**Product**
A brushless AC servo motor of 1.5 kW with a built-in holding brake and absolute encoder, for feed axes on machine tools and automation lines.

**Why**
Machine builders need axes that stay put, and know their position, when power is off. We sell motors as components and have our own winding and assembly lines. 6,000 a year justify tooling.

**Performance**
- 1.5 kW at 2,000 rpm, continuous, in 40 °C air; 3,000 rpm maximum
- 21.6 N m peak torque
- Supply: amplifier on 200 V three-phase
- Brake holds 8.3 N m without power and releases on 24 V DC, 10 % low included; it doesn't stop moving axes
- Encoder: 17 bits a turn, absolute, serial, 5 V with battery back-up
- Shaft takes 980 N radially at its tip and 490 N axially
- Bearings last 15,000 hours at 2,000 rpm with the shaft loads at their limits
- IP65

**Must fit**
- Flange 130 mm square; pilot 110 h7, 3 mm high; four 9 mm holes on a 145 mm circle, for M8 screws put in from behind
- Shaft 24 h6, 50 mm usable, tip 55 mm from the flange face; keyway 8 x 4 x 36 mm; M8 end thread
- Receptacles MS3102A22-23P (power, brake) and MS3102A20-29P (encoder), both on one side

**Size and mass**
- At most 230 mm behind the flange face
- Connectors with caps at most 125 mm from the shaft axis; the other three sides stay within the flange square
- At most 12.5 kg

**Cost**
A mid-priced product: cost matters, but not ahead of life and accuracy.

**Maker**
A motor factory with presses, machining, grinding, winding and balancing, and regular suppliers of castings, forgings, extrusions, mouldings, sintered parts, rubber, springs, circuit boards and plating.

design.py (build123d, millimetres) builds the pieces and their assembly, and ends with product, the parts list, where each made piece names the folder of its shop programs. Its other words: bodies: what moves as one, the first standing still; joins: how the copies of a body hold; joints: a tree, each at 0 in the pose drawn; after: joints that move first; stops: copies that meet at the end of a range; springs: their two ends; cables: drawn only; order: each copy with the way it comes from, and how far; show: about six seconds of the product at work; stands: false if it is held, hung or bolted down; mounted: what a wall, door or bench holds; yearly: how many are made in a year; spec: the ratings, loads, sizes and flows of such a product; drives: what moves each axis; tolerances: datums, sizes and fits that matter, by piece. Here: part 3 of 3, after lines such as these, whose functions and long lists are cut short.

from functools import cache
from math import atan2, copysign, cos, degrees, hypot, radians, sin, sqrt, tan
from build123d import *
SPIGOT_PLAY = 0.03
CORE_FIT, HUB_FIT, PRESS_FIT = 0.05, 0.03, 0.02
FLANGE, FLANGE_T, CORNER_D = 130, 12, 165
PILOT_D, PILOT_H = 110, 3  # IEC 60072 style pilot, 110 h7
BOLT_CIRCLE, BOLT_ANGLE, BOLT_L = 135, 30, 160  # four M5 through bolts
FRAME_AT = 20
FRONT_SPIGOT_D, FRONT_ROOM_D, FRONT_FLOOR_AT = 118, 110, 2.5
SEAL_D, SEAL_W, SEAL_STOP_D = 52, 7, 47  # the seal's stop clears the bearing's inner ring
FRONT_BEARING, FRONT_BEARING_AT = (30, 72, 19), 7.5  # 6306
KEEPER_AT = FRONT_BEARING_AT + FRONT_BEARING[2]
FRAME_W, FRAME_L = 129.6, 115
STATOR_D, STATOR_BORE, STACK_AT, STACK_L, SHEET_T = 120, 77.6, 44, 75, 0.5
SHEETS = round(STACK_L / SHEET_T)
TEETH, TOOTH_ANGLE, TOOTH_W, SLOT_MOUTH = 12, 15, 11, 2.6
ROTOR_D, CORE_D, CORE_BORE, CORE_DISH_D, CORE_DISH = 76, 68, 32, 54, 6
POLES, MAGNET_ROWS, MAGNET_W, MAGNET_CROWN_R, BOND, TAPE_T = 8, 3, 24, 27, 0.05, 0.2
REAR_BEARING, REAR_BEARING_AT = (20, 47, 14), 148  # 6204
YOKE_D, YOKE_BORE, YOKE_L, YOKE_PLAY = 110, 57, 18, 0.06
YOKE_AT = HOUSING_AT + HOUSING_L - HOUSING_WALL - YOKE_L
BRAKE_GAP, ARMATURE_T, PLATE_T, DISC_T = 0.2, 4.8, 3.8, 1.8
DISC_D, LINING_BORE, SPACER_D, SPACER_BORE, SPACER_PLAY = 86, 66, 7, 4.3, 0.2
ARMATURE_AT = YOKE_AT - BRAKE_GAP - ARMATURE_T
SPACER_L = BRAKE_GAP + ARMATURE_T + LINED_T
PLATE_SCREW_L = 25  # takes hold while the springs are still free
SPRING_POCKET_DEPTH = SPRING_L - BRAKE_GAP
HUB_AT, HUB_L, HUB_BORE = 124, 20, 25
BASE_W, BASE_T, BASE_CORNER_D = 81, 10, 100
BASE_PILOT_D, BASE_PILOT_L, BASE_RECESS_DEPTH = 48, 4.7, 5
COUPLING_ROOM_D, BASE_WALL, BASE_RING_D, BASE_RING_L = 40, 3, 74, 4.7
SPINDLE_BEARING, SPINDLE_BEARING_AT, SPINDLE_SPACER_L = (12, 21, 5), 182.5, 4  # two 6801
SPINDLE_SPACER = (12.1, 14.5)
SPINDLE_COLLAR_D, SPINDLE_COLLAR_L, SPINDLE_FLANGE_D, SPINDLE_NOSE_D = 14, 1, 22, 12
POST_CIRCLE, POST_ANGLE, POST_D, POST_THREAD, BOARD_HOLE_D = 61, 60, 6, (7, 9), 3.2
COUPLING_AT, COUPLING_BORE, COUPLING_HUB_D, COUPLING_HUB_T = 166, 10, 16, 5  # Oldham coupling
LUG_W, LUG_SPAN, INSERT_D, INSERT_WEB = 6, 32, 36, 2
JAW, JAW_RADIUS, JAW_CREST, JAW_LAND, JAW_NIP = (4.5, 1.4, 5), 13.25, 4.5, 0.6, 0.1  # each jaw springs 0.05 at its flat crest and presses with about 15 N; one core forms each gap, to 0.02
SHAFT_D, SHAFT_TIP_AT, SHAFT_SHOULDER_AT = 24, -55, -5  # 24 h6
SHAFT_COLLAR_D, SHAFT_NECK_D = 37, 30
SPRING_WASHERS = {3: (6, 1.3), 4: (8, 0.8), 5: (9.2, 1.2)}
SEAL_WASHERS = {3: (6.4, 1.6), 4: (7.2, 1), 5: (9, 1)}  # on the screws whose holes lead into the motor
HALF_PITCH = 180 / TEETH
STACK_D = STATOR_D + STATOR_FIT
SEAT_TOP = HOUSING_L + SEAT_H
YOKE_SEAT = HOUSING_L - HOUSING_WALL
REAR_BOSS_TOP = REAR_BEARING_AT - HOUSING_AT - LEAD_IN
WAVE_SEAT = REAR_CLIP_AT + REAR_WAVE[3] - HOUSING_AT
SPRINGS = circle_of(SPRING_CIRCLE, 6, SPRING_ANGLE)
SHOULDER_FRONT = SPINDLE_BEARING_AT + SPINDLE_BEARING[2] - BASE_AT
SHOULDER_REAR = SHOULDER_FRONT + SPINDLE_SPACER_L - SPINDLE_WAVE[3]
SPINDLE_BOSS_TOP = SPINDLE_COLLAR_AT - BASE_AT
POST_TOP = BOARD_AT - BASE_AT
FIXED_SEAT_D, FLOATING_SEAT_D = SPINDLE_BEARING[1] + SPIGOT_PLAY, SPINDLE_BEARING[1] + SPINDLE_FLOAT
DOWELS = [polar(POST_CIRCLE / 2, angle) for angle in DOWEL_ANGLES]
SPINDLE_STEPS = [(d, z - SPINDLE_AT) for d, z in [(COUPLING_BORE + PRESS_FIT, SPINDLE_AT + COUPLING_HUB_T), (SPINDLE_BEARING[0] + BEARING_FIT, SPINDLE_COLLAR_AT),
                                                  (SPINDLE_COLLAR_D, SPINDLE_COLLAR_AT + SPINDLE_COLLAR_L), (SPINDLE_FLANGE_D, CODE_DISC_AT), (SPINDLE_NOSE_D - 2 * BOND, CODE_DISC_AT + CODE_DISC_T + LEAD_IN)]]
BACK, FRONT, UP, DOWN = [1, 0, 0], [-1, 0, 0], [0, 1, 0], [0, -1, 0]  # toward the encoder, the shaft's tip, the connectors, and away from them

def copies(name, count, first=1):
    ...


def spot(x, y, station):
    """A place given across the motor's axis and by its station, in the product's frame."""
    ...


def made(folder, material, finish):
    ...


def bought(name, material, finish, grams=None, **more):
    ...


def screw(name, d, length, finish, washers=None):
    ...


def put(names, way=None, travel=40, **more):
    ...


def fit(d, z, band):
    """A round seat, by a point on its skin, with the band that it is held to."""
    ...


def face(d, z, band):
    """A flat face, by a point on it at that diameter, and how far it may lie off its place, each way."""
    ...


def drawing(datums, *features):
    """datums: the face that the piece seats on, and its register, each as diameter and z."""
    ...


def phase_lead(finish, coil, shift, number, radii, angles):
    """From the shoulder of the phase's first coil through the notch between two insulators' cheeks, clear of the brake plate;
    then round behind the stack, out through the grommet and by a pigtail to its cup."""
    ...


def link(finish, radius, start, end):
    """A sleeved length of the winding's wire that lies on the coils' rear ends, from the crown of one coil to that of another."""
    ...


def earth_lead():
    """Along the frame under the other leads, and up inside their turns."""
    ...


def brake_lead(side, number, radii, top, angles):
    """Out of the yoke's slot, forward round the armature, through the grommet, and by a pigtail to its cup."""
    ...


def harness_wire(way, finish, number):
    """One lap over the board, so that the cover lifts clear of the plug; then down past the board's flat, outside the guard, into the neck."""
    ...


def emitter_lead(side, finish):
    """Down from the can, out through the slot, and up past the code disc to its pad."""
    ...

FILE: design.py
PHASE_WIRE, LINK_WIRE, BRAKE_WIRE, SIGNAL_WIRE = 2.4, 1.5, 1.3, 1.0
LEAD_RADIUS, SPLICE_RADIUS, LINK_RADII, STAR_RADIUS = 57.7, 50.3, (43.6, 45.6, 47.6), 41.6
# Splice, notch and lane of a phase lead: radius, angle from its coil, height over the stack, slant from the radius, and fall
LEAD_WAY = ((SPLICE_RADIUS, 10.5, 10, 40, 0), (54.6, HALF_PITCH, 10, 45, 0.2), (LEAD_RADIUS, 22, 7, 90, 0.4))
PIGTAIL, EARTH_RADIUS, EARTH_RISE, EARTH_TURN = (71.6, 70), 8, (67.5, 72.6), (-80, -170)
HARNESS_RADIUS, HARNESS_AT = 29, 210
# U, V, W: colour, first coil, lane, contact, and the pigtail's radii and angles
PHASES = (("red plastic", 45, 1.3, 1, (15.8, 14.2), (-60, -270)), ("white plastic", -75, 0, 2, (13.2, 12.2), (-20, -225)), ("blue plastic", 75, -1.3, 3, (10.6, 10), (-110, -175)))
LAMINATIONS, COILS, MAGNETS, TAPES = copies("Stator lamination", SHEETS), copies("Stator coil", TEETH), copies("Rotor magnet", POLES * MAGNET_ROWS), copies("Rotor tape", MAGNET_ROWS)
LINERS = copies("Slot liner", 2 * TEETH)
FRONT_INSULATORS, REAR_INSULATORS = copies("Tooth insulator", TEETH), copies("Tooth insulator", TEETH, TEETH + 1)
FRONT_BEARING_NAME, REAR_BEARING_NAME = "deep groove ball bearing 6306-2Z C3, 30 x 72 x 19", "deep groove ball bearing 6204-2Z C3, 20 x 47 x 14"
SPINDLE_BEARING_NAME = "deep groove ball bearing 6801-2Z C3, 12 x 21 x 5"
BLACK, BRIGHT, DIE_CAST, GRAVITY_CAST = "blackened steel", "zinc steel", "aluminium A380", "aluminium A356"
PAINT, GENERAL = "#1b1b1d paint", "ISO 2768-mK"
LENGTH_BAND, GROUND_BAND = 0.05, 0.01

product = {
    "name": "AC servo motor, 130 mm flange, 1.5 kW, with brake and absolute encoder",
    "yearly": 6000,
    "pieces": {
        "Front bracket": made("front_bracket", GRAVITY_CAST, PAINT),
        "Frame": made("frame", "aluminium 6063-T6", PAINT),
        "Brake housing": made("brake_housing", GRAVITY_CAST, PAINT),
        "Nameplate": made("nameplate", "PET", "#d8d8dc plastic"),
        "Stator lamination": made("stator_lamination", "electrical steel M400-50A", "steel"),
        "Tooth insulator": made("tooth_insulator", "PBT-GF30 V0", "#e8dcb8 plastic"),
        "Shaft": made("shaft", "steel C45", "steel"),
        "Rotor core": made("rotor_core", "steel C45", "steel"),
        "Bearing keeper": made("bearing_keeper", "structural steel S355", BRIGHT),
        "Brake hub": made("brake_hub", "sintered steel", "steel"),
        "Brake yoke": made("brake_yoke", "mild steel S235", BRIGHT),
        "Brake spring": made("brake_spring", "spring steel", "steel"),
        "Brake spacer": made("brake_spacer", "free-cutting steel 11SMnPb30", BLACK),
        "Brake armature": made("brake_armature", "mild steel S235", BLACK),
        "Brake disc": made("brake_disc", "steel DC01", BLACK),
        "Brake plate": made("brake_plate", "mild steel S235", BLACK),
        "Coupling hub": made("coupling_hub", "sintered steel", "steel"),
        "Coupling insert": made("coupling_insert", "PPS-GF40", "black plastic"),
        "Encoder base": made("encoder_base", DIE_CAST, "aluminium"),
        "Encoder spindle": made("encoder_spindle", "stainless steel 303", "stainless steel"),
        "Bearing spacer": made("bearing_spacer", "aluminium 6061-T6", "aluminium"),
        "Encoder board": made("encoder_board", "FR4", "green plastic"),
        "Encoder cover": made("encoder_cover", DIE_CAST, PAINT),
        "Connector box": made("connector_box", DIE_CAST, PAINT),
        "Box gasket": made("box_gasket", "rubber NBR", "black rubber"),
        "Power receptacle gasket": made("power_gasket", "rubber NBR", "black rubber"),
        "Encoder receptacle gasket": made("encoder_gasket", "rubber NBR", "black rubber"),
        "Lead grommet": made("lead_grommet", "rubber NBR", "black rubber"),
        "Stator coil": bought("motor winding, enamelled copper wire 1.12 mm class F, 20 turns of two in hand, 131 V 9 A three-phase", "copper", "copper", 70),
        "Slot liner": bought("aramid insulating paper 0.25 mm, class F", "aramid paper", "#efe6c8 plastic", 0.8),
        "Rotor magnet": bought("NdFeB arc magnet N42SH, 24 x 25 x 4, nickel plated", "neodymium magnet", "nickel", 17),
        "Rotor tape": bought("glass banding tape 0.2 mm with epoxy resin, class H", "glass fibre", "#e6dfb0 plastic", 2.2),
        "Front bearing inner ring": bought(FRONT_BEARING_NAME, "bearing steel 100Cr6", "steel", 97),
        "Front bearing outer ring": bought(FRONT_BEARING_NAME, "bearing steel 100Cr6", "steel", 253),
        "Rear bearing inner ring": bought(REAR_BEARING_NAME, "bearing steel 100Cr6", "steel", 30),
        "Rear bearing outer ring": bought(REAR_BEARING_NAME, "bearing steel 100Cr6", "steel", 76),
        "Encoder bearing inner ring": bought(SPINDLE_BEARING_NAME, "bearing steel 100Cr6", "steel", 2),
        "Encoder bearing outer ring": bought(SPINDLE_BEARING_NAME, "bearing steel 100Cr6", "steel", 4.2),
        "Oil seal": bought("radial shaft seal DIN 3760 AS 30 x 52 x 7, NBR", "rubber NBR", "black rubber", 12),
        "Wave washer": bought("wave spring washer 38.5 x 46.5 x 0.6, three waves, for a 6204 bearing, 3 high when free, 140 N at 1.5", "spring steel", BLACK, flexible=True),
        "Encoder wave washer": bought("wave spring washer 17 x 20.5 x 0.25, three waves, for a 6801 bearing, 1.7 high when free, 24 N at 1", "spring steel", BLACK, flexible=True),
        "Front circlip": bought("circlip DIN 471 30 x 1.5", "spring steel", BLACK, flexible=True),
        "Hub circlip": bought("circlip DIN 471 25 x 1.2", "spring steel", BLACK, flexible=True),
        "Rear circlip": bought("circlip DIN 471 20 x 1.2", "spring steel", BLACK, flexible=True),
        "Spindle circlip": bought("circlip DIN 471 12 x 1", "spring steel", BLACK, flexible=True),
        "Yoke pin": bought("slotted spring pin ISO 8752 3 x 8", "spring steel", BLACK),
        "Board dowel": {"bought": "ISO2338 3x8"},
        "Hub key": bought("parallel key DIN 6885 A 8 x 7 x 18", "steel C45", "steel"),
        "Front O-ring": {"bought": "ORING 115x1.5"},
        "Rear O-ring": {"bought": "ORING 117x1.5"},
        "Base O-ring": {"bought": "ORING 45x1.5"},
        "Cover O-ring": {"bought": "ORING 71x1.5"},
        "Brake coil": bought("brake coil 24 V 19 W for 8.3 N m, enamelled copper wire 0.355 mm, 710 turns, potted", "copper", "copper", 170),
        "Brake lining": bought("friction lining ring 86 x 66 x 1.7, resin-bonded, asbestos-free, static friction 0.35 or more up to 150 C", "friction composite", "#6b5a44 plastic", 7),
        "Code disc": bought("encoder code disc, chrome on glass, 50 x 12 x 1, 17 bit absolute, with a centring track", "glass", "clear", 4.6),
        "Encoder emitter": bought("infrared LED 850 nm with lens, TO-46, 1.5 V 20 mA", "steel", "gold", 0.4),
        "Photo detector": bought("optical encoder photodiode array with interpolator, 5 x 5, 3.3 V", "silicon", "black plastic", 0.1),
        "Detector mask": bought("encoder reticle, chrome on glass, 5 x 5 x 0.6", "glass", "clear", 0.04),
        "Harness socket": bought("JST GH socket SM06B-GHS-TB, 6 ways, 1 A", "PA9T", "#efe9d8 plastic", 0.3),
        "Harness plug": bought("JST GH plug GHR-06V-S, 6 ways, 1 A", "PBT", "white plastic", 0.2),
        "Power receptacle": bought("connector MS3102A22-23P, 8 pins, 500 V 23 A", "aluminium", PAINT, 48),
        "Encoder receptacle": bought("connector MS3102A20-29P, 17 pins, 13 A", "aluminium", PAINT, 38),
        "Power dust cap": bought("dust cap for connector shell 22", "LDPE", "#e8301e plastic"),
        "Encoder dust cap": bought("dust cap for connector shell 20", "LDPE", "#e8301e plastic"),
        "Earth lug": bought("earth ring terminal M4 for 2 mm2, tinned copper", "copper", "tin"),
        "Through bolt": screw("socket cap screw M5x160, class 10.9, with captive spring washer", 5, BOLT_L, BLACK, SPRING_WASHERS),
        "Keeper screw": screw("socket cap screw M5x30 with captive sealing washer and thread lock", 5, 30, BLACK, SEAL_WASHERS),
        "Brake plate screw": screw("countersunk socket screw M4x25, class 10.9, with thread lock", 4, PLATE_SCREW_L, BLACK),
        "Brake screw": screw("socket cap screw M4x16 with captive sealing washer and thread lock", 4, 16, BLACK, SEAL_WASHERS),
        "Encoder base screw": screw("socket cap screw M4x16 with sealing thread lock", 4, 16, BLACK),
        "Board screw": screw("pan head screw M3x8 with captive spring washer", 3, 8, BRIGHT, SPRING_WASHERS),
        "Cover screw": screw("pan head screw M3x14 with captive spring washer", 3, 14, BRIGHT, SPRING_WASHERS),
        "Encoder receptacle screw": screw("pan head screw M3x10 with captive spring washer", 3, 10, BLACK, SPRING_WASHERS),
        "Box screw": screw("pan head screw M3x35 with captive sealing washer and thread lock", 3, 35, BLACK, SEAL_WASHERS),
        "Earth screw": screw("pan head screw M4x6 with captive toothed washer", 4, 6, BRIGHT, SPRING_WASHERS),
    },
    "bodies": {
        "stator": ["Frame-1"],
        # the brake disc floats along its splines, the coupling's insert slides across its lugs, and the encoder's spindle runs in bearings of its own; all turn with the shaft
        "rotor": ["Shaft-1", "Rotor core-1", *MAGNETS, *TAPES, "Front bearing inner ring-1", "Front circlip-1", "Rear bearing inner ring-1", "Rear circlip-1", "Hub key-1", "Brake hub-1", "Hub circlip-1",
                  "Brake disc-1", *copies("Brake lining", 2), *copies("Coupling hub", 2), "Coupling insert-1", "Encoder spindle-1", *copies("Encoder bearing inner ring", 2), "Bearing spacer-1",
                  "Spindle circlip-1", "Code disc-1"],
        "armature": ["Brake armature-1"],
    },

    "joins": [
        *[[a, b, "weld"] for a, b in zip(LAMINATIONS, LAMINATIONS[1:])],  # a laser seam down the back of each tooth, and one down the last joint once the wound chain is rolled shut
        *[[sheet, "Frame-1", "press"] for sheet in LAMINATIONS],  # shrunk in
        *[[liner, LAMINATIONS[SHEETS // 2], "glue"] for liner in LINERS],  # the wound stator is varnished under vacuum
        *[[cap, LAMINATIONS[0], "glue"] for cap in FRONT_INSULATORS],
        *[[cap, LAMINATIONS[-1], "glue"] for cap in REAR_INSULATORS],
        *[[coil, liner, "glue"] for coil, liner in zip(2 * COILS, LINERS)],
        ["Rotor core-1", "Shaft-1", "press"],  # shrunk on
        *[[magnet, "Rotor core-1", "glue"] for magnet in MAGNETS],
        *[[tape, magnet, "glue"] for tape, magnet in zip(TAPES, MAGNETS[::POLES])],  # each tape is cured on all eight magnets of its row
        ["Front bearing inner ring-1", "Shaft-1", "press"],
        ["Rear bearing inner ring-1", "Shaft-1", "press"],
        *[[clip, "Shaft-1", "snap"] for clip in ("Front circlip-1", "Hub circlip-1", "Rear circlip-1")],
        ["Oil seal-1", "Front bracket-1", "press"],
        ["Brake hub-1", "Shaft-1", "press"],
        ["Yoke pin-1", "Brake yoke-1", "press"],  # the pin is 3.4 across when free, and springs against its hole
        *[[lining, "Brake disc-1", "glue"] for lining in copies("Brake lining", 2)],
        ["Brake coil-1", "Brake yoke-1", "glue"],
        ["Coupling hub-1", "Shaft-1", "press"],
        ["Coupling hub-2", "Encoder spindle-1", "press"],
        *[[ring, "Encoder spindle-1", "press"] for ring in copies("Encoder bearing inner ring", 2)],
        ["Encoder bearing outer ring-1", "Encoder base-1", "glue"],  # retaining compound, against creep; the shoulder takes the thrust
        ["Encoder bearing outer ring-2", "Encoder base-1", "glue"],  # the same, cured under the wave washer's preload, so that the spindle cannot rock
        *[[dowel, "Encoder base-1", "press"] for dowel in copies("Board dowel", 2)],
        ["Spindle circlip-1", "Encoder spindle-1", "snap"],
        ["Code disc-1", "Encoder spindle-1", "glue"],
        ["Encoder emitter-1", "Encoder base-1", "glue"],
        ["Photo detector-1", "Encoder board-1", "solder"],
        ["Detector mask-1", "Photo detector-1", "glue"],
        ["Harness socket-1", "Encoder board-1", "solder"],
        ["Harness plug-1", "Harness socket-1", "press"],
        ["Lead grommet-1", "Frame-1", "press"],
        *[[f"{name} dust cap-1", f"{name} receptacle-1", "press"] for name in ("Power", "Encoder")],  # the soft caps stretch a few tenths over the threads' crests
        ["Nameplate-1", "Frame-1", "glue"],
    ],
    "joints": [
        # the springs press with 430 N, which holds 11 N m at the linings' least friction; hot and at 21.6 V the coil pulls with 800 N or more across a new gap, and still lifts at 0.35
        {"name": "brake", "type": "slide", "on": "stator", "moves": "armature", "at": spot(0, 0, ARMATURE_AT), "axis": BACK, "range": [0, BRAKE_GAP]},
        {"name": "shaft", "type": "hinge", "on": "stator", "moves": "rotor", "at": spot(0, 0, FRONT_BEARING_AT), "axis": BACK, "after": {"brake": BRAKE_GAP}},
    ],
    "stops": [
        {"joint": "brake", "at": 0, "between": ["Brake armature-1", "Brake lining-2"]},
        {"joint": "brake", "at": BRAKE_GAP, "between": ["Brake armature-1", "Brake yoke-1"]},
    ],
    "springs": [{"copy": name, "from": ["stator", spot(*place, YOKE_AT + SPRING_POCKET_DEPTH)], "to": ["armature", spot(*place, YOKE_AT - BRAKE_GAP)]} for name, place in zip(copies("Brake spring", 6), SPRINGS)],
    "drives": [{"joint": "shaft", "by": [LAMINATIONS[SHEETS // 2], "Rotor core-1"], "rated": 7.16, "peak": 21.6, "speed": 18000, "brake": True}],
    # Supply rails, all from the servo amplifier in its own cabinet:
    #   U, V, W   131 V three-phase, 9 A rated, 27 A peak: power receptacle A, B, C -> three 2 mm2 leads -> four coils in series, 90 degrees apart -> star point
    #   earth     power receptacle D -> 2 mm2 lead -> lug on the frame -> bare lands -> connector box and the receptacle's shell
    #   brake     24 V DC, 0.8 A, from the amplifier's brake relay with its surge absorber: power receptacle G, H -> two leads -> brake coil
    #   encoder   5 V, 0.1 A, 3.6 V battery, RS-485 pair and shield: encoder receptacle -> six-way harness -> encoder board -> two leads -> emitter
    # The angle between the magnets and the code disc is measured at the final test and stored in the encoder's controller.
    # Fuses and overload protection are the amplifier's. The stop button acts there too: it cuts the phases and opens the brake's 24 V.
    "cables": [
        *[phase_lead(*phase) for phase in PHASES],
        *[link(finish, radius, coil + copysign(turn, coil), coil + copysign(turn + 90, coil)) for (finish, coil, *_), radius in zip(PHASES, LINK_RADII) for turn in (0, 90, 180)],
        *[link("grey plastic", STAR_RADIUS, start, start + 30) for start in (315, 345)],
        earth_lead(),
        brake_lead(-1, 0, (4.2, 3), 71.5, (-90, -160)),
        brake_lead(1, 7, (5.7, 5.7), 72.5, (-90, -330)),
        *[harness_wire(way, finish, number) for way, (finish, number) in enumerate((("red plastic", 6), ("black plastic", 1), ("blue plastic", 2), ("violet plastic", 3), ("orange plastic", 4), ("green plastic", 16)))],
        emitter_lead(-1, "black plastic"),
        emitter_lead(1, "red plastic"),
    ],
    "order": [
        put("Frame-1"),
        {"group": "wound stator", "steps": [
            put(LAMINATIONS[0]),
            *[put(sheet, BACK, 5) for sheet in LAMINATIONS[1:]],
            # The welded stack is unrolled on its hinges, lined and wound. The flaps are folded, and it is rolled shut on a mandrel, welded, connected and varnished.
            put(LINERS[:TEETH], BACK, 90),
            put(LINERS[TEETH:], BACK, 90),
            put(FRONT_INSULATORS, FRONT, 15),
            put(REAR_INSULATORS, BACK, 15),
            put(COILS, in_place="wound"),
        ]},
        put("@wound stator", BACK, 110),  # into the hot frame, down to its shoulder, with the leads at the opening
        put("Lead grommet-1", UP, 10),
        {"group": "rotor", "steps": [
            put("Shaft-1"),
            put("Rotor core-1", BACK, 135),
            *[put(MAGNETS[row * POLES:(row + 1) * POLES], BACK, 80) for row in range(MAGNET_ROWS)],
            *[put(tape, in_place="wound") for tape in TAPES],
            put("Hub key-1", DOWN, 15),
            put("Brake hub-1", BACK, 55),
            put("Hub circlip-1", BACK, 35),
            put(["Rear bearing inner ring-1", "Rear bearing outer ring-1"], BACK, 30),
            put("Rear circlip-1", BACK, 15),
            {"group": "front end", "steps": [
                put("Front bracket-1"),
                put(["Front bearing inner ring-1", "Front bearing outer ring-1"], BACK, 25),
                put("Bearing keeper-1", BACK, 10),
                put(copies("Keeper screw", 3), FRONT, 40),
                put("Front O-ring-1", BACK, 15),
            ]},
            put("@front end", FRONT, 90),  # pressed on by a sleeve that bears on the inner ring through the seal's bore
            put("Front circlip-1", FRONT, 70),
            put("Oil seal-1", FRONT, 65),
        ]},
        put("@rotor", FRONT, 175),
        {"group": "rear end", "steps": [
            put("Brake housing-1"),
            put("Wave washer-1", FRONT, 40),  # its bore centres it, and grease keeps it there
            {"group": "brake", "steps": [
                put("Brake yoke-1"),
                put("Yoke pin-1", BACK, 10),
                put("Brake coil-1", FRONT, 20),
                put(copies("Brake spring", 6), FRONT, 20),
                put(copies("Brake spacer", 3), FRONT, 15),
                put("Brake armature-1", FRONT, 20),
                # Once the glue has cured, both linings are ground at one pass to the lined disc's thickness.
                {"group": "lined disc", "steps": [put("Brake disc-1"), put("Brake lining-1", FRONT, 10), put("Brake lining-2", BACK, 10)]},
                put("@lined disc", FRONT, 15),  # on a mandrel that centres it in the yoke's bore
                put("Brake plate-1", FRONT, 15),
                put(copies("Brake plate screw", 3), FRONT, 30),  # the gap is then gauged at the three spacers
            ]},
            put("@brake", FRONT, 40),
            put(copies("Brake screw", 4), BACK, 20),
            put("Rear O-ring-1", FRONT, 10),
        ]},
        put("@rear end", BACK, 50),  # with its leads through the grommet and on 24 V, so that the disc floats; the shaft is turned until the splines enter
        put(copies("Through bolt", 4), BACK, 165),
        put("Coupling hub-1", BACK, 10),
        put("Coupling insert-1", BACK, 10),  # the jaws on both faces are greased for life, with a grease that does not fog optics
        {"group": "encoder", "steps": [
            put("Encoder base-1"),
            put(copies("Board dowel", 2), BACK, 10),
            put("Encoder emitter-1", BACK, 15),
            put(["Encoder bearing inner ring-1", "Encoder bearing outer ring-1"], FRONT, 25),
            put("Encoder wave washer-1", BACK, 15),
            {"group": "spindle", "steps": [
                put("Encoder spindle-1"),
                put(["Encoder bearing inner ring-2", "Encoder bearing outer ring-2"], FRONT, 25),
                put("Bearing spacer-1", FRONT, 20),
            ]},
            put("@spindle", BACK, 35),  # pressed home on the spacer, with a sleeve under the front inner ring: the balls feel only the wave washer; a jig holds it square while both outer rings cure
            put("Spindle circlip-1", FRONT, 20),
            put("Coupling hub-2", FRONT, 20),
            put("Code disc-1", BACK, 10),  # nudged true to 0.003 under a microscope as the spindle turns, within the nose's play; then its glue is cured by UV
            put("Base O-ring-1", FRONT, 10),
            put("Cover O-ring-1", BACK, 30),
            # The mask is bonded in a jig that holds the board by its dowel holes, to 0.01, so any board suits any base.
            {"group": "board", "steps": [put("Encoder board-1"), put("Photo detector-1", FRONT, 5), put("Harness socket-1", BACK, 5), put("Detector mask-1", FRONT, 5)]},
            put("@board", BACK, 10),
            put(copies("Board screw", 3), BACK, 12),  # the encoder is then run against a master, and what error is left is stored in its controller
        ]},
        put("@encoder", BACK, 20),  # the shaft is turned until the lugs drop into the jaws
        put(copies("Encoder base screw", 4), BACK, 30),
        {"group": "wired cover", "steps": [
            put("Encoder cover-1"),
            put("Encoder receptacle gasket-1", UP, 10),
            put("Encoder receptacle-1", UP, 15),  # its harness is soldered on at the bench, and goes down the neck plug first
            put(copies("Encoder receptacle screw", 4), UP, 30),
        ]},
        put("Harness plug-1", UP, 10),
        put("@wired cover", BACK, 40),
        put(copies("Cover screw", 4), BACK, 35),
        put("Earth lug-1", UP, 10),
        put("Earth screw-1", UP, 10),
        put("Box gasket-1", UP, 10),
        put("Connector box-1", UP, 10),
        put("Power receptacle gasket-1", UP, 10),
        put("Power receptacle-1", UP, 15),
        put(copies("Box screw", 4), UP, 55),
        put(["Power dust cap-1", "Encoder dust cap-1"], UP, 20),
        put("Nameplate-1", [0, 0, -1], 10),
    ],
    "show": [
        {"move": {"brake": BRAKE_GAP}, "seconds": 0.4},
        {"move": {"shaft": 90}, "seconds": 0.7},
        {"move": {"shaft": 180}, "seconds": 0.7},
        {"move": {"shaft": 1260}, "seconds": 2.2, "steady": True},
        {"move": {"shaft": 720}, "seconds": 1.6},
        {"move": {"brake": 0}, "seconds": 0.4},
    ],
    # The bands lie on the sizes as drawn, which hold the play or the grip already.
    # With the bearings' widths, the lengths add up to 0.45 at the wave washer and 0.8 at the coupling; the code disc stands 0.2 to 0.7 from its mask.
    "tolerances": {
        "Front bracket": drawing([(FLANGE - 6, FRAME_AT), (FRONT_SPIGOT_D, FRAME_AT + 4.3)], fit(FRONT_SPIGOT_D, FRAME_AT + 4.3, "h7"), fit(FRONT_BEARING[1], FRONT_BEARING_AT + 8, "H7"),
                                 fit(PILOT_D, -1, "h7"), fit(SEAL_D, 2, "H8"), face(FRONT_BEARING[1] - 4, FRONT_BEARING_AT, LENGTH_BAND)),
        "Frame": drawing([(FRAME_W - 4, 0), (STATOR_D, FRAME_L / 3)], fit(STATOR_D, FRAME_L / 3, "H7"), fit(FRONT_SPIGOT_D, 4, "H7"), face(FRAME_W - 4, FRAME_L, LENGTH_BAND)),
        "Stator lamination": {"general": GENERAL, "features": [fit(STACK_D, SHEET_T / 2, [-0.015, 0.015])]},  # from a carbide die; each closed stator is ring-gauged
        "Brake housing": drawing([(FLANGE - 6, 0), (STATOR_D, -4.3)], fit(STATOR_D, -4.3, "h7"), fit(REAR_BEARING[1], REAR_BOSS_TOP + 7, "H7"), fit(BASE_PILOT_D, SEAT_TOP - 3, "H7"),
                                 fit(YOKE_D, YOKE_SEAT - 2, "H8"), face(REAR_BEARING[1] - 4, WAVE_SEAT, LENGTH_BAND), face(BASE_PILOT_D + 10, SEAT_TOP, LENGTH_BAND)),
        "Shaft": drawing([(SHAFT_COLLAR_D - 3, KEEPER_AT), (FRONT_BEARING[0], FRONT_BEARING_AT + 8)], fit(SHAFT_D, -10, "h6"), fit(FRONT_BEARING[0], FRONT_BEARING_AT + 8, "h5"),
                         fit(CORE_BORE + CORE_FIT, STACK_AT + STACK_L / 2, "js6"), fit(HUB_BORE + HUB_FIT, HUB_AT + HUB_L / 2, "js6"), fit(REAR_BEARING[0], REAR_BEARING_AT + 7, "h5"),
                         fit(COUPLING_BORE + PRESS_FIT, COUPLING_AT + 2, "js5"), face(HUB_BORE - 3, REAR_BEARING_AT, LENGTH_BAND), face(REAR_BEARING[0] - 4, COUPLING_AT, LENGTH_BAND)),
        "Rotor core": {"general": GENERAL, "features": [fit(CORE_BORE, STACK_L / 2, "H7"), fit(CORE_D, STACK_L / 2, "h8")]},
        "Brake hub": {"general": GENERAL, "features": [fit(HUB_BORE, HUB_L / 2, "H6")]},
        "Brake yoke": drawing([(YOKE_D - 6, YOKE_L), (YOKE_D - YOKE_PLAY, YOKE_L - 2)], fit(YOKE_D - YOKE_PLAY, YOKE_L - 2, "h8")),
        "Brake spacer": drawing([(SPACER_D - 1, 0)], face(SPACER_D - 1, SPACER_L, GROUND_BAND)),
        "Brake armature": drawing([(DISC_D, 0)], face(DISC_D, ARMATURE_T, GROUND_BAND)),
        "Brake disc": drawing([(LINING_BORE, 0)], face(LINING_BORE, DISC_T, GROUND_BAND)),
        "Coupling hub": drawing([(COUPLING_HUB_D - 3, 0), (COUPLING_BORE, COUPLING_HUB_T / 2)], fit(COUPLING_BORE, COUPLING_HUB_T / 2, "H6"), face(COUPLING_HUB_D - 3, COUPLING_HUB_T, LENGTH_BAND),
                                *[{"at": [JAW_RADIUS, side * LUG_W / 2, COUPLING_HUB_T / 2], "place": GROUND_BAND} for side in (-1, 1)]),
        "Encoder base": drawing([(BASE_PILOT_D + 10, 0), (BASE_PILOT_D - SPIGOT_PLAY, -0.6)], fit(BASE_PILOT_D - SPIGOT_PLAY, -0.6, "h7"), fit(BASE_RING_D - SPIGOT_PLAY, BASE_T + 0.6, "h8"),
                                fit(FIXED_SEAT_D, SHOULDER_FRONT - 2, "H7"), fit(FLOATING_SEAT_D, SPINDLE_BOSS_TOP - 2, "H6"), face(SPINDLE_BEARING[1] - 2, SHOULDER_FRONT, LENGTH_BAND),
                                face(SPINDLE_BEARING[1] - 2, SHOULDER_REAR, LENGTH_BAND), {"at": [-POST_CIRCLE / 2, POST_D / 2 - 0.7, POST_TOP], "place": LENGTH_BAND},
                                *[{"at": [*place, POST_TOP - 3], "size": "H7", "position": 0.03} for place in DOWELS]),
        "Encoder spindle": drawing([(SPINDLE_COLLAR_D - 1.5, SPINDLE_STEPS[1][1]), (SPINDLE_BEARING[0], SPINDLE_STEPS[1][1] - 2)], fit(SPINDLE_BEARING[0], SPINDLE_STEPS[1][1] - 2, "h5"),
                                   fit(COUPLING_BORE + PRESS_FIT, 2, "js5"), face(SPINDLE_FLANGE_D - 4, SPINDLE_STEPS[3][1], 0.03), face(COUPLING_BORE + 0.5, COUPLING_HUB_T, LENGTH_BAND)),
        "Bearing spacer": drawing([(sum(SPINDLE_SPACER) / 2, 0)], face(sum(SPINDLE_SPACER) / 2, SPINDLE_SPACER_L, 0.03)),
    },
    "stands": False,
    "mounted": ["Front bracket-1"],
    "spec": {
        "grams": 11400,
        "volts": 200,
        "watts": 1500,
        "ip": 65,
        "rpm": 3000,
        "mates": [["Front bracket-1", "PCD 145"]],
        "loads": [
            {"on": "Shaft-1", "newtons": 980, "way": [0, 0, -1], "at": spot(0, 0, SHAFT_TIP_AT)},
            {"on": "Shaft-1", "newtons": 490, "way": BACK, "at": spot(0, 0, SHAFT_TIP_AT)},
            {"joint": "shaft", "newton_metres": 21.6},
        ],
    },
}
